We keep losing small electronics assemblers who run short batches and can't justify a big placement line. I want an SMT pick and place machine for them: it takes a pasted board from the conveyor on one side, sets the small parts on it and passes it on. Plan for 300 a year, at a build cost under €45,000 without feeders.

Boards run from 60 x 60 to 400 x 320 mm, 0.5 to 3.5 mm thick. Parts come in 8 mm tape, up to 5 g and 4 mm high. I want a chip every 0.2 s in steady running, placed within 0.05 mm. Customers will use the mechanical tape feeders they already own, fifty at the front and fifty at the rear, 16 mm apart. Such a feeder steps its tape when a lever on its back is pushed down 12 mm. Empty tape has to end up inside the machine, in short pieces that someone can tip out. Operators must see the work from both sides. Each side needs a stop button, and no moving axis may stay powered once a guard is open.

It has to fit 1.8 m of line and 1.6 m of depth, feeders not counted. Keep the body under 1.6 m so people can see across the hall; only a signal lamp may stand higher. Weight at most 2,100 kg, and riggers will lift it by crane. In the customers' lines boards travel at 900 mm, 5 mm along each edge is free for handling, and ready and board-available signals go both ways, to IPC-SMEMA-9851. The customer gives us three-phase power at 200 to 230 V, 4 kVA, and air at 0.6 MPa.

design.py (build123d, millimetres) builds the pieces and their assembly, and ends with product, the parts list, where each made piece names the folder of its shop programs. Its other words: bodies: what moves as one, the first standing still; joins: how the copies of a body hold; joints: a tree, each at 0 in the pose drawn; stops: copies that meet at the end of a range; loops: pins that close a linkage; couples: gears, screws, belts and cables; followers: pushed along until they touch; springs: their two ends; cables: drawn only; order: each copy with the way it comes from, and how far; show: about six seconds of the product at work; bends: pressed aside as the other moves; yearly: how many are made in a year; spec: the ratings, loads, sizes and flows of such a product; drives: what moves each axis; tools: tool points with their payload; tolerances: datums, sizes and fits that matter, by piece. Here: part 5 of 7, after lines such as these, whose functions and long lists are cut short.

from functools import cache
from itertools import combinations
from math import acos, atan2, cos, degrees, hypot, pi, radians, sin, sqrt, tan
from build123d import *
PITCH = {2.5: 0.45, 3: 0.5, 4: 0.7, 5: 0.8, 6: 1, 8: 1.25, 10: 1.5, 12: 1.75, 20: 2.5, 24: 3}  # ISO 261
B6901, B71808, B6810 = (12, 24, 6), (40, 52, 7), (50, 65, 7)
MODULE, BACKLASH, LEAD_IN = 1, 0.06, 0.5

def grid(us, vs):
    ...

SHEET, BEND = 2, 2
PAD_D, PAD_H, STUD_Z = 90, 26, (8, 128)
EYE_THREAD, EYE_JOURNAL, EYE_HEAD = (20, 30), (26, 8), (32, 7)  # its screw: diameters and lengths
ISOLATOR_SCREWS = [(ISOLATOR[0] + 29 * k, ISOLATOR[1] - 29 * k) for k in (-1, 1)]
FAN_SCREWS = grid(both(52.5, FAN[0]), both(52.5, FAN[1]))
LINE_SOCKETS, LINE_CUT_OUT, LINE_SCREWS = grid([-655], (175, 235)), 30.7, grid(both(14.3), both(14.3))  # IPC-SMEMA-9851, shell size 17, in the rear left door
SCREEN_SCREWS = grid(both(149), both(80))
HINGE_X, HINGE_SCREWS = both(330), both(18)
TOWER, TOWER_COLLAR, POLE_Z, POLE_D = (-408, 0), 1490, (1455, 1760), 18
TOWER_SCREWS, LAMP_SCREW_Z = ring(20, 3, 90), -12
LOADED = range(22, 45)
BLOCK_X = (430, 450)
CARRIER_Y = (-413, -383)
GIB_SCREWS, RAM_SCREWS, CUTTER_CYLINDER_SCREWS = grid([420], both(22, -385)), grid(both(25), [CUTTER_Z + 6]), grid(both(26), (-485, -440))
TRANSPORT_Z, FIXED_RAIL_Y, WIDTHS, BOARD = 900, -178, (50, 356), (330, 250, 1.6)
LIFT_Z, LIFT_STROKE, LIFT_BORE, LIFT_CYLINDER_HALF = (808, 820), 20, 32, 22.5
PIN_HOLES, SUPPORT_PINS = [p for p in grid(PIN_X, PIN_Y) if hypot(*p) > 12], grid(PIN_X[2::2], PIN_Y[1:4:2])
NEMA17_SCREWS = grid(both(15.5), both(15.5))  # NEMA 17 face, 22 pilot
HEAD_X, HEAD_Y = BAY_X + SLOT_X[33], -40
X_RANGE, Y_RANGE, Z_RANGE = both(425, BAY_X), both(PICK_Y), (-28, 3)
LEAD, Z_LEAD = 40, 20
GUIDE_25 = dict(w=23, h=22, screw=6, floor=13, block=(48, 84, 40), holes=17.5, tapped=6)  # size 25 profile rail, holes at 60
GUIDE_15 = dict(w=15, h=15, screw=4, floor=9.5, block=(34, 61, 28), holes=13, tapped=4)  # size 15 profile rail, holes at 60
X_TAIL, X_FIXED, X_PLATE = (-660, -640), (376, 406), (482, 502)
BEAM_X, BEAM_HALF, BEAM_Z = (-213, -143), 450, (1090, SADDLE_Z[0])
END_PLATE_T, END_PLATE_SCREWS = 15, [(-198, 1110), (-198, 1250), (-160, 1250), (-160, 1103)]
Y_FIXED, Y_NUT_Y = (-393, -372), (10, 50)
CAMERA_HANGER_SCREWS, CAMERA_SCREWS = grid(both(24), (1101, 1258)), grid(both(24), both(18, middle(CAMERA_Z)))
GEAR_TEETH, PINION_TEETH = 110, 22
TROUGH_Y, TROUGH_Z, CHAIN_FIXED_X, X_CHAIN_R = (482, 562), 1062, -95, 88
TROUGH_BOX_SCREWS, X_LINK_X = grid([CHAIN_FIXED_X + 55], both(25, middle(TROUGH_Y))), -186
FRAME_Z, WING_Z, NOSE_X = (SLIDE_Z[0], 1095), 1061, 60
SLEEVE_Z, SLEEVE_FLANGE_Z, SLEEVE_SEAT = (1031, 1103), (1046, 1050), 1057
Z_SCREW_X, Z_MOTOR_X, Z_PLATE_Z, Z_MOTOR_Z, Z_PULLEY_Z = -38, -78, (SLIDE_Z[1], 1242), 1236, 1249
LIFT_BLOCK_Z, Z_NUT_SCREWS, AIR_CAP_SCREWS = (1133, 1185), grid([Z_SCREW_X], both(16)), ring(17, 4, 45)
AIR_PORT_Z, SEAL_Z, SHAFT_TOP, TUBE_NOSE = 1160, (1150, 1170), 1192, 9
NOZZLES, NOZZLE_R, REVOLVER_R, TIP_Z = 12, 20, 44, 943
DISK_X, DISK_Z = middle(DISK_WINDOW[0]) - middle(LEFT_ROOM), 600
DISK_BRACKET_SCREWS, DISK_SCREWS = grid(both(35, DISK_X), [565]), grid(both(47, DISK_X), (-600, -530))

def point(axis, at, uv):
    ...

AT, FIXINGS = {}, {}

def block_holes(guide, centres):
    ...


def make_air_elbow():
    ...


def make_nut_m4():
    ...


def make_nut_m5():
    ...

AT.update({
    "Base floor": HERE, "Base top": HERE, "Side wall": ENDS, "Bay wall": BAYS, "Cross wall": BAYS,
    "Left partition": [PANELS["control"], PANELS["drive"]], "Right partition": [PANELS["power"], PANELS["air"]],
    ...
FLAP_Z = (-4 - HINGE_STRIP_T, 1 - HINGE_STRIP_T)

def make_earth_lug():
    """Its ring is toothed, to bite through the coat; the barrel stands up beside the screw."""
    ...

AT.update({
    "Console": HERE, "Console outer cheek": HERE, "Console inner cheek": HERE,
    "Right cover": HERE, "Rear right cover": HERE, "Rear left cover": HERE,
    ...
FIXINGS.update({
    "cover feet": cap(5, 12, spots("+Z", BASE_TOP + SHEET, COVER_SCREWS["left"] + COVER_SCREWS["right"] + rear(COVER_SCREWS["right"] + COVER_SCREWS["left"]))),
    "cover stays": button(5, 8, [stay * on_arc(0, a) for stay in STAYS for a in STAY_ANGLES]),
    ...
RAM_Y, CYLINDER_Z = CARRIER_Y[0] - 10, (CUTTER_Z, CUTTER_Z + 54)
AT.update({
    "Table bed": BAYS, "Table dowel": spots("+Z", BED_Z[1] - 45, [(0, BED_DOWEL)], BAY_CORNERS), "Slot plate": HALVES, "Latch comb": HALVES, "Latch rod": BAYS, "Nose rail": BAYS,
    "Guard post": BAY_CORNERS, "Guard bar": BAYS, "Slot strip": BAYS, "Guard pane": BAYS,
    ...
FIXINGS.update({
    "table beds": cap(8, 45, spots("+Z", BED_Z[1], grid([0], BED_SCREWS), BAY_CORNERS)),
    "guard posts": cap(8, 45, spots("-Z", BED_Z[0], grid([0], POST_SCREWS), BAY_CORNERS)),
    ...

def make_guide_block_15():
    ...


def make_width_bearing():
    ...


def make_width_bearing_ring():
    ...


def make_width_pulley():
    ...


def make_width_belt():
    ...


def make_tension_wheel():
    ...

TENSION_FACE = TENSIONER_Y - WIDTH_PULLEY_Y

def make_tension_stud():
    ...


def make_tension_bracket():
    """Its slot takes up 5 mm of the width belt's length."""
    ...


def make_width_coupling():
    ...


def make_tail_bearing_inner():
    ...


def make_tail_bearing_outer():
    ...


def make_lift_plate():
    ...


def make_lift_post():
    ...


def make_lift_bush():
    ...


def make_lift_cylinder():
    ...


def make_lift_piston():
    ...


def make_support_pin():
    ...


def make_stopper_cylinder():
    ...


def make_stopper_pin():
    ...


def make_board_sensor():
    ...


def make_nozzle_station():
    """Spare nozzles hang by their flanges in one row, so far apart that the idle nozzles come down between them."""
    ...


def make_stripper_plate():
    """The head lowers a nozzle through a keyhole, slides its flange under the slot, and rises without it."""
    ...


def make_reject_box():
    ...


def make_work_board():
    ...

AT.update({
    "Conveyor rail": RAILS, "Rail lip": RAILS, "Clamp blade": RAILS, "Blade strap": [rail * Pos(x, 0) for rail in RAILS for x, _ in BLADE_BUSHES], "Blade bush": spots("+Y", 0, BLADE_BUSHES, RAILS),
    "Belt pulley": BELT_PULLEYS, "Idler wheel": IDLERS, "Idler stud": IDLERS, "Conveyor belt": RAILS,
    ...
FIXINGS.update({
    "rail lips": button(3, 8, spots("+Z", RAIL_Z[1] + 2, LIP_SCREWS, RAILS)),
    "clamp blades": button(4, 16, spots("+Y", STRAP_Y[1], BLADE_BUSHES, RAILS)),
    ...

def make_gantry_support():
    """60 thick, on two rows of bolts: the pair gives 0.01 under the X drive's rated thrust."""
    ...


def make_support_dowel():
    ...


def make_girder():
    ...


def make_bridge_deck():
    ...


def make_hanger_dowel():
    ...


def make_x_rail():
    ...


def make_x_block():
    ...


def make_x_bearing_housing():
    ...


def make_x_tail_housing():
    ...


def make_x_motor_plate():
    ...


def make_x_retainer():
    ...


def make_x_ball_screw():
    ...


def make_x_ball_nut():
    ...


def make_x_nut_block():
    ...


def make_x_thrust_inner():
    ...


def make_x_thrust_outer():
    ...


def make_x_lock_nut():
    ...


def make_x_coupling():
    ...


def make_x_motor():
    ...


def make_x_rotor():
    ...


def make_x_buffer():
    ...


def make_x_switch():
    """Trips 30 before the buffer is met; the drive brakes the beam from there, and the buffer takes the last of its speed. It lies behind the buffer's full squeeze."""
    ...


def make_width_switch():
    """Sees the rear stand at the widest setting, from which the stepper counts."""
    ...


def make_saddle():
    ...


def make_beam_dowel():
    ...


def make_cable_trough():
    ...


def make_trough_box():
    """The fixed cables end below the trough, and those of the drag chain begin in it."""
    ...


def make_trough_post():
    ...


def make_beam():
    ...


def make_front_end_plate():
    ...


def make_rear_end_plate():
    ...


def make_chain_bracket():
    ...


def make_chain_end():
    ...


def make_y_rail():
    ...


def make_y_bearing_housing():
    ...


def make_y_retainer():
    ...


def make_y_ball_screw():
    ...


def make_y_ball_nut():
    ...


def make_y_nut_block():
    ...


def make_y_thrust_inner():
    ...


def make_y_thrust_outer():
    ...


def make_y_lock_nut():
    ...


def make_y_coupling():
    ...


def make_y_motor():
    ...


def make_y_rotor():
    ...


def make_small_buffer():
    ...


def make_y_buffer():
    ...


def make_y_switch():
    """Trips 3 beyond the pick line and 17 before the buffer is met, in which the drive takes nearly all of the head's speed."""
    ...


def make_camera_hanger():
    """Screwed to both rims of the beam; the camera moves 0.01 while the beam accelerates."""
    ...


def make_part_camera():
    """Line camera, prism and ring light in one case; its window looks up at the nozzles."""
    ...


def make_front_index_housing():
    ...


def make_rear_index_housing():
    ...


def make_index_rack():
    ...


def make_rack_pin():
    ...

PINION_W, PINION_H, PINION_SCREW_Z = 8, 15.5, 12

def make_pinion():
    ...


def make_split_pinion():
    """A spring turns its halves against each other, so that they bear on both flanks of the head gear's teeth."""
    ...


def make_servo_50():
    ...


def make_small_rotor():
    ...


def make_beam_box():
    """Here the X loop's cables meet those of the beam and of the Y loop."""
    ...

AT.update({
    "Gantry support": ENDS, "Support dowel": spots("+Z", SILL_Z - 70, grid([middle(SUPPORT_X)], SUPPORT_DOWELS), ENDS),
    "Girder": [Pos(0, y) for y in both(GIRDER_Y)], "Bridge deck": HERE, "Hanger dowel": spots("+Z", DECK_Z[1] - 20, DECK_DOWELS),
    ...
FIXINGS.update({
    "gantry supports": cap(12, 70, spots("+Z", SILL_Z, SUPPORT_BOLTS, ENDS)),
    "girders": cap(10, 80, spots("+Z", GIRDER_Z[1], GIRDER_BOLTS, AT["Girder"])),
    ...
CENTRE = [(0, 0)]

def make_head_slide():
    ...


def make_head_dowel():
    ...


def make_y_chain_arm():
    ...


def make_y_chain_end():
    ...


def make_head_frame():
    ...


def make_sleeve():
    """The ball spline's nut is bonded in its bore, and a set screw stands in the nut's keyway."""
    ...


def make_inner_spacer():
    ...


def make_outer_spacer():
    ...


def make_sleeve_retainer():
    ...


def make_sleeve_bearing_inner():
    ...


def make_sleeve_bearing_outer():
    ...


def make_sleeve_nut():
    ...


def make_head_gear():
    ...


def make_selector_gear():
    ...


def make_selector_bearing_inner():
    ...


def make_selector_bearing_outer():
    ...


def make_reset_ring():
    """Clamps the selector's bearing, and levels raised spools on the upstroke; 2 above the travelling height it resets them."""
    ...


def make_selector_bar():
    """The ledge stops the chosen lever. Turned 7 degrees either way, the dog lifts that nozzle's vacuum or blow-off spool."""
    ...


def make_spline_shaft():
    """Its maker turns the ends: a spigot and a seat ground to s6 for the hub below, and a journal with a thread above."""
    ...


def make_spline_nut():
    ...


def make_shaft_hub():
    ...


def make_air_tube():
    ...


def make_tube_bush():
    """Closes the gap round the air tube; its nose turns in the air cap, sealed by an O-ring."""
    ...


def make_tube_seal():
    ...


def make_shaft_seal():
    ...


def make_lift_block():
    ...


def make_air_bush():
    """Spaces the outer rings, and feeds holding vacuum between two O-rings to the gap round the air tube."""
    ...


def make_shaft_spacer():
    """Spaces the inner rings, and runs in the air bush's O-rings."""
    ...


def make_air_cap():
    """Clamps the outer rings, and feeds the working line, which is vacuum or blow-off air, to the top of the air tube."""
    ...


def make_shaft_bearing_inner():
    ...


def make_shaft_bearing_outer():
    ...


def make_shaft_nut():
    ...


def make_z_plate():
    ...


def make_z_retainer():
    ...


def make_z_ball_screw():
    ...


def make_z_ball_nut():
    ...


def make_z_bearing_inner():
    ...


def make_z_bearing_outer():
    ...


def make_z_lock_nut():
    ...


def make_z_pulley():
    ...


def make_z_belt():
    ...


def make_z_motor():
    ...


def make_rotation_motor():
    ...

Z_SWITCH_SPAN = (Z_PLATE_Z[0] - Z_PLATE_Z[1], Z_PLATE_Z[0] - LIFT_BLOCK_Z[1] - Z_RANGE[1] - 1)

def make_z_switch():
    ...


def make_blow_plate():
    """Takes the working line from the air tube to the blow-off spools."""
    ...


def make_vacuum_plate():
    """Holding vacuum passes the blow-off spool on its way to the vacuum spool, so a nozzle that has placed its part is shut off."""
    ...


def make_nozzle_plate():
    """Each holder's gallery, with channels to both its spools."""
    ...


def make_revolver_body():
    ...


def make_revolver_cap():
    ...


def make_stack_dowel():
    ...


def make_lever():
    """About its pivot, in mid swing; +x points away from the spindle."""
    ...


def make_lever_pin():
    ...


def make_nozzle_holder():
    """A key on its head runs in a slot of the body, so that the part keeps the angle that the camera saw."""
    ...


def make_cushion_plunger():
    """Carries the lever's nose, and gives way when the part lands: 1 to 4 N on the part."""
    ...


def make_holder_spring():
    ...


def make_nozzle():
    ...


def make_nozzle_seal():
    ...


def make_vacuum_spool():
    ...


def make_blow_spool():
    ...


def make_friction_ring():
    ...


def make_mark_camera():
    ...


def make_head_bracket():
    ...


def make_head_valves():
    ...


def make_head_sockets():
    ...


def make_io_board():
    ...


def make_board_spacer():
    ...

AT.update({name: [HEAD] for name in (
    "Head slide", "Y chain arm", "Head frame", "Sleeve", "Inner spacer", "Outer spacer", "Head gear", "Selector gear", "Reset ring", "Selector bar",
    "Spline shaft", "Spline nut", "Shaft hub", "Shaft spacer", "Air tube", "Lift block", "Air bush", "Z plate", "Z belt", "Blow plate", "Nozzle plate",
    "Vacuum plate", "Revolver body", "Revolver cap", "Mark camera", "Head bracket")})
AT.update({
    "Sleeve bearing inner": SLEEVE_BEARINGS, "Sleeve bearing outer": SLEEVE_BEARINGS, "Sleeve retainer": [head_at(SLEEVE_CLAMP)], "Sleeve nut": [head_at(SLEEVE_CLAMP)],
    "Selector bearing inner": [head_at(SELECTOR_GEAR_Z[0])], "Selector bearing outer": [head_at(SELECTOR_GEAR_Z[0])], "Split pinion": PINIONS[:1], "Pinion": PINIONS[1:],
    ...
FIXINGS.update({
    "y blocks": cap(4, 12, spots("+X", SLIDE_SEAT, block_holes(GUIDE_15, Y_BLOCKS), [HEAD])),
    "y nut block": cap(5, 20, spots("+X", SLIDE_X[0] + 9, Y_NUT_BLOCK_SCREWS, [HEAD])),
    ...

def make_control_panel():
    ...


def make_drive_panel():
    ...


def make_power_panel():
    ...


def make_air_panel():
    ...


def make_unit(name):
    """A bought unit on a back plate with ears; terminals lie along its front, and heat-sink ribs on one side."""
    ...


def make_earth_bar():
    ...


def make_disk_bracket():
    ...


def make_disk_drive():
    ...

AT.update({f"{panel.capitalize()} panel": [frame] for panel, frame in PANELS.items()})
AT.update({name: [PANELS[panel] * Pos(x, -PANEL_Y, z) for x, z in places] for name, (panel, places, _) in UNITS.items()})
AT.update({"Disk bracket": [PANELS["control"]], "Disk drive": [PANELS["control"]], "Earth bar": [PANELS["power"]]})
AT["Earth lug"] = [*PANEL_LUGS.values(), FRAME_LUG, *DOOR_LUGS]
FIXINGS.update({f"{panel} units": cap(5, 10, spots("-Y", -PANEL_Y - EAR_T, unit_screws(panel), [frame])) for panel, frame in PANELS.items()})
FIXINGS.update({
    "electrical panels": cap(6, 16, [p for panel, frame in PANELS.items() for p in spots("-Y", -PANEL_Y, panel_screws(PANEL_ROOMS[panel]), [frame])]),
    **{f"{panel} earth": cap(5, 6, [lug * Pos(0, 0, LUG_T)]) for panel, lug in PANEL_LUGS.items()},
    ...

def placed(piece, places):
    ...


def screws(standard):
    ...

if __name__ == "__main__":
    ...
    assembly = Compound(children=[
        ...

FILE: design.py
        *placed(make_width_bearing(), AT["Width bearing"]),  # Width bearing
        *placed(make_width_bearing_ring(), AT["Width bearing ring"]),  # Width bearing ring
        *placed(make_width_pulley(), AT["Width pulley"]),  # Width pulley
        *placed(make_width_belt(), AT["Width belt"]),  # Width belt
        *placed(make_tension_wheel(), AT["Tension wheel"]),  # Tension wheel
        *placed(make_tension_stud(), AT["Tension stud"]),  # Tension stud
        *placed(make_tension_bracket(), AT["Tension bracket"]),  # Tension bracket
        *placed(make_width_switch(), AT["Width switch"]),  # Width switch
        *placed(make_width_coupling(), AT["Width coupling"]),  # Width coupling
        *placed(make_tail_bearing_inner(), AT["Tail bearing inner"]),  # Tail bearing inner
        *placed(make_tail_bearing_outer(), AT["Tail bearing outer"]),  # Tail bearing outer
        *placed(make_lift_plate(), AT["Lift plate"]),  # Lift plate
        *placed(make_lift_post(), AT["Lift post"]),  # Lift post
        *placed(make_lift_bush(), AT["Lift bush"]),  # Lift bush
        *placed(make_lift_cylinder(), AT["Lift cylinder"]),  # Lift cylinder
        *placed(make_lift_piston(), AT["Lift piston"]),  # Lift piston
        *placed(make_support_pin(), AT["Support pin"]),  # Support pin
        *placed(make_stopper_cylinder(), AT["Stopper cylinder"]),  # Stopper cylinder
        *placed(make_stopper_pin(), AT["Stopper pin"]),  # Stopper pin
        *placed(make_board_sensor(), AT["Board sensor"]),  # Board sensor
        *placed(make_nozzle_station(), AT["Nozzle station"]),  # Nozzle station
        *placed(make_stripper_plate(), AT["Stripper plate"]),  # Stripper plate
        *placed(make_reject_box(), AT["Reject box"]),  # Reject box
        *placed(make_work_board(), AT["Work board"]),  # Work board
        *placed(make_gantry_support(), AT["Gantry support"]),  # Gantry support
        *placed(make_support_dowel(), AT["Support dowel"]),  # Support dowel
        *placed(make_girder(), AT["Girder"]),  # Girder
        *placed(make_bridge_deck(), AT["Bridge deck"]),  # Bridge deck
        *placed(make_hanger_dowel(), AT["Hanger dowel"]),  # Hanger dowel
        *placed(make_x_rail(), AT["X rail"]),  # X rail
        *placed(make_x_block(), AT["X block"]),  # X block
        *placed(make_x_bearing_housing(), AT["X bearing housing"]),  # X bearing housing
        *placed(make_x_tail_housing(), AT["X tail housing"]),  # X tail housing
        *placed(make_x_motor_plate(), AT["X motor plate"]),  # X motor plate
        *placed(make_x_retainer(), AT["X retainer"]),  # X retainer
        *placed(make_x_ball_screw(), AT["X ball screw"]),  # X ball screw
        *placed(make_x_ball_nut(), AT["X ball nut"]),  # X ball nut
        *placed(make_x_nut_block(), AT["X nut block"]),  # X nut block
        *placed(make_x_thrust_inner(), AT["X thrust inner"]),  # X thrust inner
        *placed(make_x_thrust_outer(), AT["X thrust outer"]),  # X thrust outer
        *placed(make_x_thrust_inner(), AT["X tail inner"]),  # X tail inner
        *placed(make_x_thrust_outer(), AT["X tail outer"]),  # X tail outer
        *placed(make_x_lock_nut(), AT["X lock nut"]),  # X lock nut
        *placed(make_x_coupling(), AT["X coupling"]),  # X coupling
        *placed(make_x_motor(), AT["X motor"]),  # X motor
        *placed(make_x_rotor(), AT["X rotor"]),  # X rotor
        *placed(make_x_buffer(), AT["X buffer"]),  # X buffer
        *placed(make_x_switch(), AT["X switch"]),  # X switch
        *placed(make_saddle(), AT["Saddle"]),  # Saddle
        *placed(make_beam_dowel(), AT["Beam dowel"]),  # Beam dowel
        *placed(make_cable_trough(), AT["Cable trough"]),  # Cable trough
        *placed(make_trough_box(), AT["Trough box"]),  # Trough box
        *placed(make_trough_post(), AT["Trough post"]),  # Trough post
        *placed(make_beam(), AT["Beam"]),  # Beam
        *placed(make_front_end_plate(), AT["Front end plate"]),  # Front end plate
        *placed(make_rear_end_plate(), AT["Rear end plate"]),  # Rear end plate
        *placed(make_chain_bracket(), AT["Chain bracket"]),  # Chain bracket
        *placed(make_chain_end(), AT["Chain end"]),  # Chain end
        *placed(make_beam_box(), AT["Beam box"]),  # Beam box
        *placed(make_y_rail(), AT["Y rail"]),  # Y rail
        *placed(make_guide_block_15(), AT["Y block"]),  # Y block
        *placed(make_y_bearing_housing(), AT["Y bearing housing"]),  # Y bearing housing
        *placed(make_y_retainer(), AT["Y retainer"]),  # Y retainer
        *placed(make_y_ball_screw(), AT["Y ball screw"]),  # Y ball screw
        *placed(make_y_ball_nut(), AT["Y ball nut"]),  # Y ball nut
        *placed(make_y_nut_block(), AT["Y nut block"]),  # Y nut block
        *placed(make_y_thrust_inner(), AT["Y thrust inner"]),  # Y thrust inner
        *placed(make_y_thrust_outer(), AT["Y thrust outer"]),  # Y thrust outer
        *placed(make_y_thrust_inner(), AT["Y tail inner"]),  # Y tail inner
        *placed(make_y_thrust_outer(), AT["Y tail outer"]),  # Y tail outer
        *placed(make_y_lock_nut(), AT["Y lock nut"]),  # Y lock nut
        *placed(make_y_coupling(), AT["Y coupling"]),  # Y coupling
        *placed(make_y_motor(), AT["Y motor"]),  # Y motor
        *placed(make_y_rotor(), AT["Y rotor"]),  # Y rotor
        *placed(make_small_buffer(), AT["Small buffer"]),  # Small buffer
        *placed(make_y_buffer(), AT["Y buffer"]),  # Y buffer
        *placed(make_y_switch(), AT["Y switch"]),  # Y switch
        *placed(make_camera_hanger(), AT["Camera hanger"]),  # Camera hanger
        *placed(make_part_camera(), AT["Part camera"]),  # Part camera
        *placed(make_front_index_housing(), AT["Front index housing"]),  # Front index housing
        *placed(make_rear_index_housing(), AT["Rear index housing"]),  # Rear index housing
        *placed(make_index_rack(), AT["Index rack"]),  # Index rack
        *placed(make_rack_pin(), AT["Rack pin"]),  # Rack pin
        *placed(make_nut_m4(), AT["Nut M4"]),  # Nut M4
        *placed(make_nut_m5(), AT["Nut M5"]),  # Nut M5
        *placed(make_servo_50(), AT["Index motor"]),  # Index motor
        *placed(make_small_rotor(), AT["Index rotor"]),  # Index rotor
        *placed(make_head_slide(), AT["Head slide"]),  # Head slide
        *placed(make_y_chain_arm(), AT["Y chain arm"]),  # Y chain arm
        *placed(make_y_chain_end(), AT["Y chain end"]),  # Y chain end
        *placed(make_head_frame(), AT["Head frame"]),  # Head frame
        *placed(make_sleeve(), AT["Sleeve"]),  # Sleeve
        *placed(make_inner_spacer(), AT["Inner spacer"]),  # Inner spacer
        *placed(make_outer_spacer(), AT["Outer spacer"]),  # Outer spacer
        *placed(make_head_gear(), AT["Head gear"]),  # Head gear
        *placed(make_selector_gear(), AT["Selector gear"]),  # Selector gear
        *placed(make_reset_ring(), AT["Reset ring"]),  # Reset ring
        *placed(make_selector_bar(), AT["Selector bar"]),  # Selector bar
        *placed(make_spline_shaft(), AT["Spline shaft"]),  # Spline shaft
        *placed(make_spline_nut(), AT["Spline nut"]),  # Spline nut
        *placed(make_shaft_hub(), AT["Shaft hub"]),  # Shaft hub
        *placed(make_shaft_spacer(), AT["Shaft spacer"]),  # Shaft spacer
        *placed(make_air_tube(), AT["Air tube"]),  # Air tube
        *placed(make_lift_block(), AT["Lift block"]),  # Lift block
        *placed(make_air_bush(), AT["Air bush"]),  # Air bush
        *placed(make_z_plate(), AT["Z plate"]),  # Z plate
        *placed(make_z_belt(), AT["Z belt"]),  # Z belt
        *placed(make_blow_plate(), AT["Blow plate"]),  # Blow plate
        *placed(make_nozzle_plate(), AT["Nozzle plate"]),  # Nozzle plate
        *placed(make_vacuum_plate(), AT["Vacuum plate"]),  # Vacuum plate
        *placed(make_revolver_body(), AT["Revolver body"]),  # Revolver body
        *placed(make_revolver_cap(), AT["Revolver cap"]),  # Revolver cap
        *placed(make_mark_camera(), AT["Mark camera"]),  # Mark camera
        *placed(make_head_bracket(), AT["Head bracket"]),  # Head bracket
        *placed(make_sleeve_bearing_inner(), AT["Sleeve bearing inner"]),  # Sleeve bearing inner
        *placed(make_sleeve_bearing_outer(), AT["Sleeve bearing outer"]),  # Sleeve bearing outer
        *placed(make_sleeve_retainer(), AT["Sleeve retainer"]),  # Sleeve retainer
        *placed(make_sleeve_nut(), AT["Sleeve nut"]),  # Sleeve nut
        *placed(make_selector_bearing_inner(), AT["Selector bearing inner"]),  # Selector bearing inner
        *placed(make_selector_bearing_outer(), AT["Selector bearing outer"]),  # Selector bearing outer
        *placed(make_pinion(), AT["Pinion"]),  # Pinion
        *placed(make_split_pinion(), AT["Split pinion"]),  # Split pinion
        *placed(make_rotation_motor(), AT["Rotation motor"]),  # Rotation motor
        *placed(make_small_rotor(), AT["Rotation rotor"]),  # Rotation rotor
        *placed(make_servo_50(), AT["Selector motor"]),  # Selector motor
        *placed(make_small_rotor(), AT["Selector rotor"]),  # Selector rotor
        *placed(make_shaft_bearing_inner(), AT["Shaft bearing inner"]),  # Shaft bearing inner
        *placed(make_shaft_bearing_outer(), AT["Shaft bearing outer"]),  # Shaft bearing outer
        *placed(make_shaft_nut(), AT["Shaft nut"]),  # Shaft nut
        *placed(make_shaft_seal(), AT["Shaft seal"]),  # Shaft seal
        *placed(make_tube_bush(), AT["Tube bush"]),  # Tube bush
        *placed(make_tube_seal(), AT["Tube seal"]),  # Tube seal
        *placed(make_air_cap(), AT["Air cap"]),  # Air cap
        *placed(make_air_elbow(), AT["Air elbow"]),  # Air elbow
        *placed(make_z_ball_screw(), AT["Z ball screw"]),  # Z ball screw
        *placed(make_z_ball_nut(), AT["Z ball nut"]),  # Z ball nut
        *placed(make_z_bearing_inner(), AT["Z bearing inner"]),  # Z bearing inner
        *placed(make_z_bearing_outer(), AT["Z bearing outer"]),  # Z bearing outer
        *placed(make_z_retainer(), AT["Z retainer"]),  # Z retainer
        *placed(make_z_lock_nut(), AT["Z lock nut"]),  # Z lock nut
        *placed(make_z_pulley(), AT["Z pulley"]),  # Z pulley
        *placed(make_z_motor(), AT["Z motor"]),  # Z motor
        *placed(make_small_rotor(), AT["Z rotor"]),  # Z rotor
        *placed(make_z_switch(), AT["Z switch"]),  # Z switch
        *placed(make_head_dowel(), AT["Head dowel"]),  # Head dowel
        *placed(make_stack_dowel(), AT["Stack dowel"]),  # Stack dowel
        *placed(make_lever(), AT["Lever"]),  # Lever
        *placed(make_lever_pin(), AT["Lever pin"]),  # Lever pin
        *placed(make_nozzle_holder(), AT["Nozzle holder"]),  # Nozzle holder
        *placed(make_nozzle(), AT["Nozzle"]),  # Nozzle
        *placed(make_cushion_plunger(), AT["Cushion plunger"]),  # Cushion plunger
        *placed(make_nozzle_seal(), AT["Nozzle seal"]),  # Nozzle seal
        *placed(make_holder_spring(), AT["Holder spring"]),  # Holder spring
        *placed(make_vacuum_spool(), AT["Vacuum spool"]),  # Vacuum spool
        *placed(make_blow_spool(), AT["Blow spool"]),  # Blow spool
        *placed(make_friction_ring(), AT["Friction ring"]),  # Friction ring
        *placed(make_head_valves(), AT["Head valves"]),  # Head valves
        *placed(make_head_sockets(), AT["Head sockets"]),  # Head sockets
        *placed(make_io_board(), AT["IO board"]),  # IO board
        *placed(make_board_spacer(), AT["Board spacer"]),  # Board spacer
        *placed(make_control_panel(), AT["Control panel"]),  # Control panel
        *placed(make_power_panel(), AT["Power panel"]),  # Power panel
        *placed(make_drive_panel(), AT["Drive panel"]),  # Drive panel
        *placed(make_air_panel(), AT["Air panel"]),  # Air panel
        *placed(make_unit("Breaker"), AT["Breaker"]),  # Breaker
        *placed(make_unit("Mains filter"), AT["Mains filter"]),  # Mains filter
        *placed(make_unit("Contactor"), AT["Contactor"]),  # Contactor
        *placed(make_unit("Safety relay"), AT["Safety relay"]),  # Safety relay
        *placed(make_unit("Power supply"), AT["Power supply"]),  # Power supply
        *placed(make_unit("Transformer"), AT["Transformer"]),  # Transformer
        *placed(make_unit("Air unit"), AT["Air unit"]),  # Air unit
        *placed(make_unit("Valve manifold"), AT["Valve manifold"]),  # Valve manifold
        *placed(make_unit("Dump valve"), AT["Dump valve"]),  # Dump valve
        *placed(make_unit("X amplifier"), AT["X amplifier"]),  # X amplifier
        *placed(make_unit("Y amplifier"), AT["Y amplifier"]),  # Y amplifier
        *placed(make_unit("Stepper driver"), AT["Stepper driver"]),  # Stepper driver
        *placed(make_unit("Small amplifier"), AT["Small amplifier"]),  # Small amplifier
        *placed(make_unit("Computer"), AT["Computer"]),  # Computer
        *placed(make_unit("Vacuum pump"), AT["Vacuum pump"]),  # Vacuum pump
        *placed(make_unit("Blow-off regulator"), AT["Blow-off regulator"]),  # Blow-off regulator
        *placed(make_earth_bar(), AT["Earth bar"]),  # Earth bar
        *placed(make_earth_lug(), AT["Earth lug"]),  # Earth lug
        *placed(make_disk_bracket(), AT["Disk bracket"]),  # Disk bracket
        *placed(make_disk_drive(), AT["Disk drive"]),  # Disk drive
        *screws("ISO4026 M3x4"),  # Set screw M3x4
        *screws("ISO4026 M3x5"),  # Set screw M3x5
        *screws("ISO4026 M4x5"),  # Set screw M4x5
        *screws("ISO4026 M4x6"),  # Set screw M4x6
        *screws("ISO4762 M3x8"),  # Cap screw M3x8
        *screws("ISO4762 M3x10"),  # Cap screw M3x10
        *screws("ISO4762 M3x12"),  # Cap screw M3x12
        *screws("ISO4762 M3x14"),  # Cap screw M3x14
        *screws("ISO4762 M3x16"),  # Cap screw M3x16
        *screws("ISO4762 M3x55"),  # Cap screw M3x55
        *screws("ISO4762 M4x10"),  # Cap screw M4x10
        *screws("ISO4762 M4x12"),  # Cap screw M4x12
        *screws("ISO4762 M4x16"),  # Cap screw M4x16
        *screws("ISO4762 M4x20"),  # Cap screw M4x20
        *screws("ISO4762 M4x25"),  # Cap screw M4x25
        *screws("ISO4762 M4x28"),  # Cap screw M4x28
        *screws("ISO4762 M4x30"),  # Cap screw M4x30
        *screws("ISO4762 M4x35"),  # Cap screw M4x35
        *screws("ISO4762 M4x40"),  # Cap screw M4x40
        *screws("ISO4762 M4x50"),  # Cap screw M4x50
        *screws("ISO4762 M5x6"),  # Cap screw M5x6
        *screws("ISO4762 M5x8"),  # Cap screw M5x8
        *screws("ISO4762 M5x10"),  # Cap screw M5x10
        *screws("ISO4762 M5x12"),  # Cap screw M5x12
        *screws("ISO4762 M5x20"),  # Cap screw M5x20
        *screws("ISO4762 M5x25"),  # Cap screw M5x25
        *screws("ISO4762 M5x30"),  # Cap screw M5x30
        *screws("ISO4762 M5x40"),  # Cap screw M5x40
        *screws("ISO4762 M5x50"),  # Cap screw M5x50
        *screws("ISO4762 M5x65"),  # Cap screw M5x65
        *screws("ISO4762 M5x75"),  # Cap screw M5x75
        *screws("ISO4762 M6x16"),  # Cap screw M6x16
        *screws("ISO4762 M6x20"),  # Cap screw M6x20
        *screws("ISO4762 M6x25"),  # Cap screw M6x25
        *screws("ISO4762 M6x28"),  # Cap screw M6x28
        *screws("ISO4762 M6x30"),  # Cap screw M6x30
        *screws("ISO4762 M6x40"),  # Cap screw M6x40
        *screws("ISO4762 M8x25"),  # Cap screw M8x25
        *screws("ISO4762 M8x30"),  # Cap screw M8x30
        *screws("ISO4762 M8x35"),  # Cap screw M8x35
        *screws("ISO4762 M8x45"),  # Cap screw M8x45
        *screws("ISO4762 M10x80"),  # Cap screw M10x80
        *screws("ISO4762 M12x70"),  # Cap screw M12x70
        *screws("ISO7380 M3x6"),  # Button screw M3x6
        *screws("ISO7380 M3x8"),  # Button screw M3x8
        *screws("ISO7380 M3x16"),  # Button screw M3x16
        *screws("ISO7380 M4x8"),  # Button screw M4x8
        *screws("ISO7380 M4x10"),  # Button screw M4x10
        *screws("ISO7380 M4x12"),  # Button screw M4x12
        *screws("ISO7380 M4x16"),  # Button screw M4x16
        *screws("ISO7380 M5x8"),  # Button screw M5x8

        *screws("ISO7380 M5x10"),  # Button screw M5x10
        *screws("ISO7380 M5x16"),  # Button screw M5x16
        *screws("ISO7380 M6x12"),  # Button screw M6x12
    ])

# ---------------------------------------------------------------- pieces

S235, DC01, ALU, STAINLESS = "mild steel S235", "steel DC01", "aluminium 6061-T6", "stainless steel 304"
WHITE, DARK, BLACK, BLACKENED, AMBER = "#dde2e0 paint", "#26282a paint", "black plastic", "blackened steel", "#7a5a0e clear"
MADE = {
    (S235, WHITE): ("Base floor", "Base top", "Side wall", "Bay wall", "Cross wall", "Left partition", "Right partition", "Left door frame", "Right door frame",
                    "Foot boss", "Foot pad", "Table block", "Trim bracket", "Cover stay", "Console stay"),
    (S235, DARK): ("Gantry support", "Girder", "Bridge deck", "Guard post", "Trough post", "Hinge strip"),
    (S235, BLACKENED): ("Table bed", "Cutter bed", "Blade carrier", "Clamp blade", "Blade strap", "Sleeve retainer", "X retainer", "Y retainer", "Z retainer"),
    (DC01, WHITE): ("Console", "Console outer cheek", "Console inner cheek", "Right cover", "Rear right cover", "Rear left cover", "Curved cheek", "Roof", "Side panel",
                    "Left door", "Right door", "Rear left door", "Rear right door", "Upper panel", "Lower panel", "Trim"),
    (DC01, DARK): ("Waste front", "Waste bin", "Waste back", "Waste runner", "Tape guide", "Cable trough", "Chain bracket", "Y chain arm", "Head bracket"),
    (S235, "zinc steel"): ("Control panel", "Drive panel", "Power panel", "Air panel", "Tension bracket"),
    ("galvanised steel DX51D", "zinc steel"): ("Disk bracket", "Chute"),
    ("steel C45", BLACKENED): ("Slot plate", "Latch comb", "Cutter gib", "Reset ring", "Selector bar", "Shaft hub"),
    ("case-hardening steel 16MnCr5", "steel"): ("Pinion",),
    ("alloy steel 42CrMo4", BLACKENED): ("Index rack", "Head gear", "Selector gear"),
    ("alloy steel 42CrMo4", "steel"): ("Sleeve",),
    ("hardened shaft steel", "steel"): ("Lift post",),
    ("tool steel O1", "steel"): ("Fixed blade", "Moving blade", "Lever"),
    (STAINLESS, "stainless steel"): ("Rail lip", "Stripper plate", "Reject box", "Latch rod", "Air tube", "Tower pole"),
    ("stainless steel 420", "stainless steel"): ("Nozzle holder", "Vacuum spool", "Blow spool"),
    ("stainless steel 303", "stainless steel"): ("Nozzle", "Support pin", "Blade bush", "Tube bush", "Inner spacer", "Outer spacer", "Shaft spacer"),
    ("spring steel", "steel"): ("Holder spring",),
    ("phosphor bronze", "bronze"): ("Air bush",),
    (ALU, "aluminium"): ("Hood handle", "Tower base", "Nose rail", "Conveyor rail", "Conveyor stand", "Stand riser", "Tail post", "Belt pulley", "Nozzle station", "Lift plate",
                         "Air cap", "Lift block"),
    (ALU, "grey anodised aluminium"): ("Blow plate", "Nozzle plate", "Vacuum plate", "Revolver body", "Revolver cap"),
    (ALU, "black anodised aluminium"): ("Guard bar", "X bearing housing", "X tail housing", "X motor plate", "X nut block", "Saddle", "Front end plate", "Rear end plate",
                             "Y bearing housing", "Y nut block", "Camera hanger", "Front index housing", "Rear index housing", "Head slide", "Head frame", "Z plate"),
    (ALU, DARK): ("Hood rest",),
    ("aluminium 5052-H32", "aluminium"): ("Slot strip",),
    ("aluminium A356", DARK): ("Beam",),
    ("acrylic", AMBER): ("Hood", "Guard pane"),
    ("foam", "black rubber"): ("Tape pad",),
    ("FR4", "green"): ("IO board",),
}


def thread(male, d, start, end, pitch=None):
    return {"male": male, "d": d, "pitch": pitch or PITCH[d], "from": list(start), "to": list(end)}


def male(d, span, pitch=None):
    return [thread(True, d, (0, 0, span[0]), (0, 0, span[1]), pitch)]


def female(d, axis, span, points=((0, 0),), pitch=None):
    return [thread(False, d, point(axis, span[0], p), point(axis, span[1], p), pitch) for p in points]


def bought(name, finish="steel", grams=None, threads=None, **more):
    return {"bought": name, "finish": finish, **({"grams": grams} if grams else {}), **({"threads": threads} if threads else {}), **more}


def bearing(piece, name, grams=None):
    return {f"{piece} inner": bought(name, grams=grams and 0.3 * grams), f"{piece} outer": bought(name, grams=grams and 0.7 * grams)}


def motor(case, moving, name, grams, threads=None):
    return {case: bought(name, "#1c1c1e paint", grams, threads), moving: bought(name)}


def guide(rail, slider, name, sizes, rail_grams, block_grams):
    high = sizes["block"][2]
    taps = female(sizes["tapped"], "Z", (high, high - 1.5 * sizes["tapped"]), block_holes(sizes, CENTRE))
    return {rail: bought(name, grams=rail_grams), slider: bought(name, grams=block_grams, threads=taps)}


FEEDER, HINGE_UNIT, SCREEN_UNIT, TOWER_UNIT = "8 mm mechanical tape feeder", "torque hinge 6 N m", "12.1 inch touch screen 24 V 20 W", "signal tower 24 V 6 W, three lamps"
BUTTON, HANDLE_UNIT, SPLINE_UNIT = "lit push button 16 mm, 24 V", "door handle for isolator", "preloaded hollow ball spline 16, 173 long"
TENSION_UNIT, ENCODER = "flanged belt idler 20 mm with stud M5", "17-bit multi-turn absolute encoder"
EYE_UNIT = "swivel eye bolt M20 x 30, EN 1677-1, working load 2.3 t at 90 degrees to its axis"
X_SCREW_UNIT, Y_SCREW_UNIT = f"ball screw 25 x {LEAD}", f"ball screw 20 x {LEAD}"
CUTTER_UNIT, LIFT_UNIT = "guided air cylinder 40 x 25 with a reed switch, 24 V", "compact air cylinder 32 x 20 with two reed switches, 24 V"
BOUGHT = {
    "Foot stud": bought("ROD M24x120"), "Foot nut": bought("ISO4032 M24"), "Nut M4": bought("ISO4032 M4"), "Nut M5": bought("ISO4032 M5"),
    "Weld stud": bought("weld stud ISO 13918 PT M5 x 10", threads=male(5, (10, 1))), "Earth lug": bought("toothed earthing ring lug M5, 2.5 mm2", grams=2),
    "Lifting eye": bought(EYE_UNIT, "#4a403c paint", 300), "Lifting eye screw": bought(EYE_UNIT, BLACKENED, 150, male(EYE_THREAD[0], (0, -EYE_THREAD[1]))),
    **{name: bought("steel spacer 12 x 5.3 x 6") for name in ("Roof spacer", "Guide spacer")}, "Board spacer": bought("nylon spacer 6 x 3.2 x 8", "white plastic", 0.2),
    "Side pillar": bought("hexagon pillar M5 x 15", threads=male(5, (0, -8)) + female(5, "Z", (15, 3))),
    "Door pillar": bought("hexagon pillar M6 x 15", threads=male(6, (0, -6)) + female(6, "Z", (15, 3))),
    "Hinge leaf": bought(HINGE_UNIT, BLACKENED, 70), "Hinge flap": bought(HINGE_UNIT, BLACKENED, 60, female(4, "Z", FLAP_Z[::-1], grid(HINGE_SCREWS, [-28]))),
    "Tower lamp": bought(TOWER_UNIT, "white plastic", 250, female(4, "Y", (14, POLE_D / 2), [(0, LAMP_SCREW_Z)])), "Green lens": bought(TOWER_UNIT, "#1f9a48 plastic", 30),
    "Amber lens": bought(TOWER_UNIT, "#e8a010 plastic", 30), "Red lens": bought(TOWER_UNIT, "#c8231e plastic", 30),
    "Touch screen": bought(SCREEN_UNIT, "#2c3640 plastic", 2400, female(4, "Z", (0, 7), SCREEN_SCREWS)), "Screen glass": bought(SCREEN_UNIT, "#59626c plastic", 250),
    "Push button": bought(BUTTON, BLACK, 12, male(16, (0, -14), 1)),
    "Green button lens": bought(BUTTON, "#2a9050 plastic", 1), "Amber button lens": bought(BUTTON, "#b87a20 plastic", 1),
    "Selector switch": bought("selector switch 16 mm, 24 V", BLACK, 15, male(16, (0, -14), 1)),
    "Button nut": bought("ring nut M16 x 1 for panel switch", BLACK, 1, female(16, "Z", (0, 5), pitch=1)),
    "Stop button": bought("emergency stop button 22 mm, two break contacts 24 V 6 A", "#d8343c plastic", 60, male(22, (0, -14), 1)),
    "Stop plate": bought("legend plate for stop button", "#d8d040 plastic", 3),
    "Panel nut": bought("ring nut M22 x 1", BLACK, 3, female(22, "Z", (0, 5), pitch=1)),
    "Inlet gland": bought("cable gland M22", BLACK, 20, male(22, (0, -10), 1)), "Roof grommet": bought("rubber grommet 14 x 8", "black rubber", 1, material="rubber"),
    "Air cock": bought("bulkhead shut-off cock M22 for 8 mm hose", "brass", 90, male(22, (0, -10), 1)),
    "Isolator": bought("main isolator, three poles 230 V 32 A", "grey plastic", 350, female(4, "Y", (0, 12), ISOLATOR_SCREWS)),
    "Isolator plate": bought(HANDLE_UNIT, "#30343a plastic", 40), "Isolator knob": bought(HANDLE_UNIT, BLACK, 50),
    "Fan": bought("fan 120 mm, 24 V 6 W", BLACK, 250, female(4, "Y", (0, -10), FAN_SCREWS)),
    "Line socket": bought("SMEMA socket, 14 ways, shell size 17, flange with M3 inserts", BLACK, 20, female(3, "Z", (0, -4), LINE_SCREWS)),
    "Hood bumper": bought("FOOT 10x3", "black rubber"), "Guard tag": bought("coded tag for a safety switch", BLACK, 3),
    "Guard switch": bought("coded non-contact safety switch, two self-tested outputs, 24 V 1 W", BLACK, 25),
    **{f"Feeder {end}": bought(f"through-beam light switch M12 x 1, {end}, aperture 2 mm, range 2 m, 24 V, three-core cable", BLACK, 20, male(12, (0, BLOCK_X[0] - BLOCK_X[1]), 1))
       for end in ("emitter", "receiver")},
    "Feeder": bought(FEEDER, "#8f8f88 paint", 1150), "Feed lever": bought(FEEDER, grams=15), "Take-up reel": bought(FEEDER, "#9a9c92 plastic", 40),
    "Tape clip": bought(FEEDER, BLACK, 4), "Tape reel": bought("reel 178 mm with 8 mm carrier tape", "#e4eae8 plastic", 120, prop=True),
    "Cutter cylinder": bought(CUTTER_UNIT, "aluminium", 1050),
    "Cutter ram": bought(CUTTER_UNIT, grams=800, threads=female(4, "Y", (CARRIER_Y[0], RAM_Y), RAM_SCREWS)),
    "Idler wheel": bought("belt idler 24 mm with stud M5", grams=14), "Idler stud": bought("belt idler 24 mm with stud M5", grams=5, threads=male(5, (0, -10))),
    "Conveyor belt": bought("antistatic elastic flat belt 3 x 1", "#2c6a48 plastic", 14, material="rubber"),
    **motor("Stepper", "Stepper rotor", "stepper motor NEMA 17, 24 V 1.7 A, 0.45 N m", 290, female(3, "Z", (0, -5), NEMA17_SCREWS)),
    **guide("Width rail", "Width block", "linear guide size 15, 380 long", GUIDE_15, 550, 180),
    **{name: bought("lead screw Tr12 x 3 with nut", grams=grams) for name, grams in (("Driven width screw", 380), ("Second width screw", 390), ("Width nut", 55))},
    "Width bearing": bought("flanged bearing unit 8 mm", grams=50), "Width bearing ring": bought("flanged bearing unit 8 mm", grams=15),
    "Width pulley": bought("toothed pulley 3M 30 teeth, clamp hub 8", "aluminium", 20), "Width belt": bought("toothed belt 3M, 9 wide", "black rubber", 35, material="rubber"),
    "Tension wheel": bought(TENSION_UNIT, "aluminium", 10), "Tension stud": bought(TENSION_UNIT, grams=6, threads=male(5, (TENSION_FACE + 10, TENSION_FACE))),
    "Width switch": bought("diffuse light switch M8 x 1, range set to 4 mm, 24 V, three-core cable", grams=9, threads=male(8, (-20, 4), 1)),
    "Width coupling": bought("clamp coupling 8 to 5", "aluminium", 15), **bearing("Tail bearing", "BEARING 608"),
    "Lift bush": bought("flanged linear ball bush 16", grams=110),
    "Lift cylinder": bought(LIFT_UNIT, "aluminium", 240),
    "Lift piston": bought(LIFT_UNIT, grams=120, threads=female(6, "Z", (LIFT_Z[0], LIFT_Z[0] - 13))),
    "Stopper cylinder": bought("air cylinder 10 x 10", "aluminium", 35), "Stopper pin": bought("air cylinder 10 x 10", grams=12),
    "Board sensor": bought("reflex light sensor 24 V", BLACK, 10),
    "Work board": bought("pasted circuit board 330 x 250", "#1f7a45 plastic", 250, prop=True),
    **guide("X rail", "X block", "linear guide size 25, 1120 long", GUIDE_25, 3600, 510),
    "X ball screw": bought(X_SCREW_UNIT, grams=4100, threads=male(17, (X_FIXED[1], X_FIXED[1] + 16), 1)), "X ball nut": bought(X_SCREW_UNIT, grams=480),
    **bearing("X thrust", "angular contact bearing 7203", 65), **bearing("X tail", "BEARING 6203"),
    "X lock nut": bought("bearing lock nut M17 x 1", threads=female(17, "Z", (0, 12), pitch=1)), "X coupling": bought("disc coupling 15 to 24, clamp hubs", "aluminium", 300),
    **motor("X motor", "X rotor", f"AC servo motor 200 V 1500 W, 4.9 N m, {ENCODER}", 4600),
    "X buffer": bought("urethane buffer 25 x 20, stud M6", "#c89a3c plastic", 16, male(6, (0, -9))),
    "Y buffer": bought("urethane buffer 20 x 10, stud M4", "#c89a3c plastic", 5, male(4, (0, -6))),
    "Small buffer": bought("urethane buffer 10 x 10, stud M4", "#c89a3c plastic", 2, male(4, (0, -6))),
    "X switch": bought("light switch M8 x 1 with background suppression, range set to 46 mm, 24 V, three-core cable", grams=9, threads=male(8, (-20, 4), 1)),
    "Y switch": bought("light switch M8 x 1 with background suppression, range set to 26 mm, 24 V, three-core cable", grams=9, threads=male(8, (-END_PLATE_T, 1), 1)),
    "Z switch": bought("diffuse light switch M5 x 0.5, range set to 6 mm, 24 V, three-core cable", grams=8, threads=male(5, Z_SWITCH_SPAN, 0.5)),
    **guide("Y rail", "Y block", "linear guide size 15, 880 long", GUIDE_15, 1280, 180),
    "Y ball screw": bought(Y_SCREW_UNIT, grams=2100, threads=male(15, (Y_FIXED[0], Y_FIXED[0] - 12), 1)), "Y ball nut": bought(Y_SCREW_UNIT, grams=330),
    **bearing("Y thrust", "angular contact bearing 7002", 30), **bearing("Y tail", "BEARING 6002"),
    "Y lock nut": bought("bearing lock nut M15 x 1", threads=female(15, "Z", (0, 9), pitch=1)), "Y coupling": bought("disc coupling 19 to 12, clamp hubs", "aluminium", 110),
    **motor("Y motor", "Y rotor", f"AC servo motor 200 V 750 W, 2.39 N m, {ENCODER}", 2300),
    "Part camera": bought("part camera with prism and ring light, 24 V 12 W", "#1c1c1e paint", 1400, female(6, "X", (BEAM_X[0], BEAM_X[0] + 15), CAMERA_SCREWS)),
    "Beam box": bought("junction box with terminal strips and split cable entries, 25 ways", "grey plastic", 450), "Rack pin": bought("ISO2338 3x14"),
    "Chain end": bought("steel end bracket for drag chain 50 x 24", BLACKENED, 60), "Y chain end": bought("end bracket for drag chain 40 x 17", BLACK, 20),
    "Trough box": bought("junction box with terminal strips and split cable entries, 27 ways", "grey plastic", 200, female(5, "Z", (TROUGH_Z + SHEET, TROUGH_Z + 12), TROUGH_BOX_SCREWS)),
    "Support dowel": bought("ISO2338 10x70"), "Table dowel": bought("ISO2338 6x45"), "Head dowel": bought("ISO2338 5x24"),
    "Hanger dowel": bought("ISO2338 6x20"), "Beam dowel": bought("ISO2338 6x30"),
    "Spline shaft": bought(SPLINE_UNIT, grams=150, threads=male(12, (SHAFT_TOP, LIFT_BLOCK_Z[1]), 1)), "Spline nut": bought(SPLINE_UNIT, grams=180),
    "Split pinion": bought("anti-backlash gear, module 1, 22 teeth, bore 8", grams=28, threads=female(3, "X", (8, 4), [(0, PINION_SCREW_Z)])),
    **motor("Index motor", "Index rotor", f"AC servo motor 200 V 50 W, 0.159 N m, {ENCODER}", 300),
    **motor("Selector motor", "Selector rotor", f"AC servo motor 200 V 50 W, 0.159 N m, {ENCODER}", 300),
    **motor("Rotation motor", "Rotation rotor", f"AC servo motor 200 V 100 W, 0.318 N m, {ENCODER}", 400),
    **motor("Z motor", "Z rotor", f"AC servo motor 200 V 100 W, 0.318 N m, {ENCODER}, spring brake 24 V", 700),
    **bearing("Sleeve bearing", "angular contact bearing 71808, of a pair matched back to back, preload 80 N", 33), **bearing("Selector bearing", "ball bearing 6810", 52),
    **bearing("Shaft bearing", "BEARING 6901"), **bearing("Z bearing", "BEARING 698"),
    "Sleeve nut": bought("slim lock nut M40 x 1", threads=female(40, "Z", (0, 7), pitch=1)),
    "Shaft nut": bought("slim lock nut M12 x 1", threads=female(12, "Z", (0, 5), pitch=1)),
    "Z lock nut": bought("bearing lock nut M8 x 0.75", threads=female(8, "Z", (0, 6), pitch=0.75)),
    "Z ball screw": bought("ball screw 10 x 20", grams=100, threads=male(8, (Z_PLATE_Z[1], Z_PULLEY_Z), 0.75)), "Z ball nut": bought("ball screw 10 x 20", grams=85),
    "Z pulley": bought("toothed pulley 2GT 30 teeth, clamp hub 8", "aluminium", 8), "Z belt": bought("toothed belt 2GT, 140 long", "black rubber", 2, material="rubber"),
    "Shaft seal": bought("ORING 15x1.5", "black rubber"), "Tube seal": bought("ORING 5.5x1.5", "black rubber"), "Nozzle seal": bought("ORING 2x0.6", "black rubber"),
    "Friction ring": bought("O-ring 79 x 3, FKM", "black rubber", 3, material="rubber FKM"), "Cushion plunger": bought("spring plunger 3 x 8, flat button, 6 to 9 N over 1 mm", grams=0.4),
    "Air elbow": bought("push-in elbow M5 for 4 mm hose", "brass", 5, male(5, (0, -4))),
    "Stack dowel": bought("ISO2338 3x55"), "Lever pin": bought("ISO2338 2x6"),
    "Mark camera": bought("mark camera with lens and ring light, 24 V 4 W", "#1c1c1e paint", 190),
    "Head valves": bought("two three-way solenoid valves, 2 ms, a filter and a vacuum sensor on a manifold, 24 V 3 W", "grey plastic", 130),
    "Head sockets": bought("connector strip, eleven sockets", BLACK, 50),
    "Breaker": bought("circuit breaker, three poles 230 V 13 A", "grey plastic", 600), "Mains filter": bought("mains filter, three phases 230 V 20 A", "aluminium", 1200),
    "Contactor": bought("contactor, four poles 25 A, with mirror contact, coil 24 V", "grey plastic", 450), "Safety relay": bought("safety relay, two channels, 24 V", "#e0c020 plastic", 220),
    "Power supply": bought("power supply 200 V to 24 V, 480 W, six fused outputs", "aluminium", 1600), "Transformer": bought("three-phase transformer 4 kVA, to 200 V", "#50555a paint", 30000),
    "Air unit": bought("filter, regulator and pressure switch, 0.49 MPa", "aluminium", 600), "Earth bar": bought("earth bar, eight terminals", "brass", 70),
    "Dump valve": bought("monitored dump valve with soft start, 24 V 3 W", "aluminium", 650), "Blow-off regulator": bought("precision regulator, set to 0.05 MPa", "aluminium", 150),
    "Valve manifold": bought("manifold of four solenoid valves, 24 V 4 W", "grey plastic", 500),
    "X amplifier": bought("servo amplifier 200 V 1500 W", "#3a3f46 plastic", 1800), "Y amplifier": bought("servo amplifier 200 V 750 W", "#3a3f46 plastic", 1500),
    "Small amplifier": bought("servo amplifier 200 V 100 W", "#3a3f46 plastic", 800), "Stepper driver": bought("stepper driver, three axes, 24 V 2 A", "#3a3f46 plastic", 600),
    "Computer": bought("industrial computer with motion, vision and SMEMA relay cards, 24 V 120 W", "#b8bab4 paint", 7000),
    "Vacuum pump": bought("diaphragm vacuum pump 24 V 60 W", "aluminium", 3200),
    "Disk drive": bought("3.5 inch disk drive, 5 V", "#b0aca0 plastic", 400, female(3, "Z", (DISK_Z, DISK_Z + 6), DISK_SCREWS)),
}
SCREW_KINDS = {"ISO4762": "Cap screw", "ISO7380": "Button screw", "ISO4026": "Set screw"}


def screw_name(standard):
    kind, size = standard.split()
    return f"{SCREW_KINDS[kind]} {size}"


PIECES = {name: {"folder": name.lower().replace(" ", "_"), "material": material, "finish": finish} for (material, finish), names in MADE.items() for name in names}
PIECES["Sleeve"]["threads"] = male(B71808[0], (SLEEVE_Z[1], FRAME_Z[1]), 1)
PIECES["Foot boss"]["threads"] = female(24, "Z", (0, 25))
PIECES["Foot pad"]["threads"] = female(24, "Z", (0, PAD_H))
PIECES["Support pin"]["threads"] = male(4, (-1.4, -8))
PIECES["Lift plate"]["threads"] = female(4, "Z", LIFT_Z, PIN_HOLES)
PIECES.update(BOUGHT)
PIECES.update({screw_name(standard): bought(standard, BLACKENED) for standard, _ in FIXINGS.values()})

# ---------------------------------------------------------------- names of the copies

COPIES = {name: [(f"{name}-{k + 1}", place) for k, place in enumerate(places)] for name, places in AT.items()}
counted = {}
for fixing, (standard, places) in FIXINGS.items():
    first = counted.get(standard, 0)
    COPIES[fixing] = [(f"{screw_name(standard)}-{first + k + 1}", place) for k, place in enumerate(places)]
    counted[standard] = first + len(places)


def chosen(name):
    """The copies of a piece or fixing; (name, k) is its front (0) or rear (1) half, and (name, k, n) the k-th of n shares."""
    if isinstance(name, str):
        return COPIES[name]
    copies, k, shares = COPIES[name[0]], name[1], name[2] if len(name) > 2 else 2
    return copies[k * len(copies) // shares:(k + 1) * len(copies) // shares]


def each(*names):
    return [copy for name in names for copy, _ in chosen(name)]


def joined(how, *pairs):
    """Copy with copy, or each of several with a single one."""
    return [[a, b, how] for first, second in pairs for a, b in zip(each(first), each(second) * len(each(first)))]


SIDES = {"front": 0, "rear": 1}
FED = LOADED.index(33)  # the feeder in line with the head

# ---------------------------------------------------------------- bodies and joins

BODIES = {
    "frame": each("Base floor"),
    "beam": each("X block", "X ball nut", "X nut block", "Saddle", "Beam dowel", "Beam", "Front end plate", "Rear end plate", "Chain bracket", "Chain end", ("Nut M4", 2, 5), "Beam box", "Y rail", "Y bearing housing",
                 "Y retainer", "Y thrust outer", "Y tail outer", "Y motor", "Y buffer", "Y switch", ("Y chain end", 0), ("y chain ends", 0), "Camera hanger", "Part camera",
                 "Front index housing", "Rear index housing", "Index motor", "x nut", "x nut block", "x blocks", "beam", "y rails", "end plates", "chain bracket", "chain end",
                 "beam box", "y housing", "y retainer", "y motor", "camera hangers", "part cameras", "index housings", "index motors"),
    "x screw": each("X ball screw", "X thrust inner", "X tail inner", "X lock nut", "X coupling", "X rotor"),
    "y screw": each("Y ball screw", "Y thrust inner", "Y tail inner", "Y lock nut", "Y coupling", "Y rotor"),
    "slide": each("Y block", "Y ball nut", "Y nut block", "Head slide", "Head dowel", "Y chain arm", "Head frame", "Outer spacer", "Sleeve bearing outer", "Sleeve retainer", "Rotation motor",
                  "Selector motor", "Z plate", "Z belt", "Z bearing outer", "Z retainer", "Z motor", "Z switch", "Small buffer", "Mark camera", "Head bracket", "Head valves",
                  "Head sockets", ("IO board", 0), ("Board spacer", 0), ("io boards", 0), "y nut", "y blocks", "y nut block", "y chain arm", "head frame", "sleeve retainer",
                  "head motors", "z plate", "z retainer", "z motor", "mark camera", "head bracket", "head valves", ("Y chain end", 1), ("y chain ends", 1), ("Nut M4", 3, 5), ("Nut M4", 4, 5)),
    "lift block": each("Lift block", "Air bush", "Shaft seal", "Air cap", "Air elbow", "Shaft bearing outer", "Z ball nut", "air cap", "z nut"),
    "z screw": each("Z ball screw", "Z bearing inner", "Z lock nut", ("Z pulley", 0)),
    "z rotor": each("Z rotor", ("Z pulley", 1)),
    "sleeve": each("Sleeve", "Spline nut", "spline nut", "Inner spacer", "Sleeve bearing inner", "Sleeve nut", "Head gear", "Selector bearing inner", "Reset ring", "head gear", "reset ring"),
    "rotation rotor": each("Rotation rotor", "Split pinion", ("pinions", 0, 4)),
    "selector": each("Selector gear", "Selector bearing outer", "Selector bar", "selector bar"),
    "selector rotor": each("Selector rotor", ("Pinion", 0, 3), ("pinions", 1, 4)),
    "revolver": each("Spline shaft", "Shaft hub", "Air tube", "Tube bush", "Tube seal", "Shaft spacer", "Shaft bearing inner", "Shaft nut", "Revolver cap", "Revolver body", "Vacuum plate", "Nozzle plate",
                     "Blow plate", "Stack dowel", "Lever pin", "Friction ring", "shaft flange", "revolver stack"),
    "rear rail": each(*[(name, 1) for name in ("Conveyor rail", "Rail lip", "Blade bush", "Blade strap", "Idler stud", "Conveyor belt", "Conveyor stand", "rail lips", "clamp blades",
                                               "belt motors", "rails on stands", "width flanges")], ("Stepper", 1, 3), "Width block", "Width nut", "rear stands"),
    "first width screw": each("Driven width screw", ("Width bearing ring", 0), ("Width pulley", 0), "Width coupling", ("Stepper rotor", 2, 3)),
    "second width screw": each("Second width screw", ("Width bearing ring", 1), ("Width pulley", 1), "Tail bearing inner"),
    "lift": each("Lift plate", "Lift post", "Lift piston", "Support pin", "lift plate"),
    "width idler": each("Tension wheel"), "stopper": each("Stopper pin"), "board": each("Work board"), "isolator": each("Isolator knob"), "feed lever": [each("Feed lever")[FED]],
}
BODIES.update({f"lifting eye {k + 1}": [copy] for k, copy in enumerate(each("Lifting eye"))})
for k in range(NOZZLES):
    BODIES[f"lever {k + 1}"] = each(("Lever", k, NOZZLES))
    BODIES[f"nozzle {k + 1}"] = each(("Nozzle holder", k, NOZZLES), *[(name, k, NOZZLES) for name in ("Nozzle", "Nozzle seal", "Cushion plunger", "Holder spring")])
    BODIES[f"vacuum {k + 1}"], BODIES[f"blow-off {k + 1}"] = each(("Vacuum spool", k, NOZZLES)), each(("Blow spool", k, NOZZLES))
for side, k in SIDES.items():
    BODIES.update({
        f"{side} hood": each(("Hood", k), ("Hood handle", k), ("Hinge flap", k), ("Hinge strip", k), ("Guard tag", k, 4), ("hinge strips", k), ("hoods", k), ("handles", k)),
        f"{side} waste box": each(("Waste front", k), ("Waste bin", k), ("Waste back", k), ("Guard tag", 2 + k, 4), ("waste fronts", k), ("Nut M4", k, 5)),
        f"{side} cutter": each(("Cutter ram", k), ("Blade carrier", k), ("Moving blade", k), ("Tape pad", k), ("moving blades", k), ("cutter rams", k)),
        f"{side} index": each(("Index rack", k), ("Rack pin", k)),
        f"{side} index rotor": each(("Index rotor", k), ("Pinion", 1 + k, 3), ("pinions", 2 + k, 4)),
        f"{side} belt": each(("Belt pulley", k), ("Stepper rotor", k, 3), ("belt pulleys", k)),
        f"{side} idler": each(("Idler wheel", k)), f"{side} clamp": each(("Clamp blade", k)),
    })

JOINS = (
    # MIG fillets on the base and the bridge, which are stress-relieved before they are ground; stitched TIG corner seams on the covers
    joined("weld", *[(name, "Base floor") for name in ("Side wall", "Bay wall", "Cross wall", "Left partition", "Right partition", "Left door frame", "Right door frame", "Foot boss")],
           *[(name, "Base top") for name in ("Side wall", "Bay wall", "Cross wall", "Table block", "Trim bracket")], ("Girder", "Bridge deck"),
           ("Console outer cheek", "Console"), ("Console inner cheek", "Console"), ("Waste back", "Waste bin"), (("Weld stud", 0), "Right door"), (("Weld stud", 1), "Rear right door"),
           (("Curved cheek", 0, 3), "Right cover"), (("Curved cheek", 1, 3), "Rear right cover"), (("Curved cheek", 2, 3), "Rear left cover"))
    + joined("press", *[(f"{name} inner", on) for name, on in (("X thrust", "X ball screw"), ("X tail", "X ball screw"), ("Y thrust", "Y ball screw"), ("Y tail", "Y ball screw"),
                                                             ("Z bearing", "Z ball screw"), ("Sleeve bearing", "Sleeve"), ("Selector bearing", "Sleeve"),
                                                             ("Shaft bearing", "Spline shaft"), ("Tail bearing", "Second width screw"))],
             *[(f"{name} outer", on) for name, on in (("X thrust", "X bearing housing"), ("Y thrust", "Y bearing housing"), ("Z bearing", "Z plate"),
                                                      ("Sleeve bearing", "Head frame"), ("Shaft bearing", "Lift block"))],  # the tail rings float
             (("Width bearing ring", 0), "Driven width screw"), (("Width bearing ring", 1), "Second width screw"),
             (("Rack pin", 0), ("Index rack", 0)), (("Rack pin", 1), ("Index rack", 1)), ("Stack dowel", "Revolver body"), ("Head dowel", "Head slide"),
             ("Hanger dowel", "Bridge deck"), ("Beam dowel", "Saddle"), ("Shaft hub", "Spline shaft"),
             *[((dowels, k), (piece, k)) for dowels, piece in (("Support dowel", "Gantry support"), ("Table dowel", "Table bed")) for k in (0, 1)],
             ("Nozzle seal", "Nozzle"), ("Nozzle seal", "Nozzle holder"), ("Roof grommet", "Roof"),
             ("Tape reel", "Feeder"))  # a reel turns on its feeder's peg
    + joined("clamp", ("X coupling", "X ball screw"), ("X coupling", "X rotor"), ("Y coupling", "Y ball screw"), ("Y coupling", "Y rotor"),
             ("Width coupling", "Driven width screw"), ("Width coupling", ("Stepper rotor", 2, 3)), (("Width pulley", 0), "Driven width screw"), (("Width pulley", 1), "Second width screw"),
             (("Z pulley", 0), "Z ball screw"), (("Z pulley", 1), "Z rotor"))
    + joined("glue", ("Tape pad", "Blade carrier"), ("Tube bush", "Spline shaft"), ("Air tube", "Tube bush"), ("Cushion plunger", "Nozzle holder"),
             ("Selector bearing outer", "Selector gear"), ("Spline nut", "Sleeve"), ("Air bush", "Lift block"), (("Guard tag", 0), "Hood"), (("Guard tag", 1), "Waste back"),
             (("Hood bumper", 0, 4), ("Guard post", 1, 4)), (("Hood bumper", 1, 4), ("Guard post", 2, 4)), (("Hood bumper", 1), "Hood rest"))
    + joined("snap", ("Feeder", ("Latch rod", 0)))
)

# ---------------------------------------------------------------- joints and drives

EAST, WEST, BACK, FORE, UP, DOWN = (1, 0, 0), (-1, 0, 0), (0, 1, 0), (0, -1, 0), (0, 0, 1), (0, 0, -1)


def way_of(place, local=UP):
    return [round(v, 6) for v in (place * Pos(*local)).position - place.position]


def joint(name, kind, on, place, local=UP, span=None, moves=None, **more):
    return {"name": name, "type": kind, "on": on, "moves": moves or name, "at": list(place.position), "axis": way_of(place, local), **({"range": list(span)} if span else {}), **more}


def couple(follows, drive, follower, driver, **more):
    return {"follows": follows, "drive": drive, "between": each(follower)[:1] + each(driver)[:1], **more}


def stop(name, at, *pair):
    return {"joint": name, "at": at, "between": [each(p)[0] for p in pair]}


def drive(name, case, moving, rated, peak, speed, **more):
    return {"joint": name, "by": each(case, moving), "rated": round(rated, 2), "peak": round(peak, 2), "speed": speed, **more}


def thrust(torque, lead, efficiency=0.9):
    return 2 * pi * torque * efficiency / lead * 1000


def air_force(bore_d):
    return 0.49 * pi * bore_d**2 / 4 * 0.9


X_TRAVEL, Y_TRAVEL = [v - HEAD_X for v in X_RANGE], [v - HEAD_Y for v in Y_RANGE]
WIDTH_TRAVEL, RATIO, PINION_R = [v - BOARD[1] for v in WIDTHS], GEAR_TEETH / PINION_TEETH, MODULE * PINION_TEETH / 2
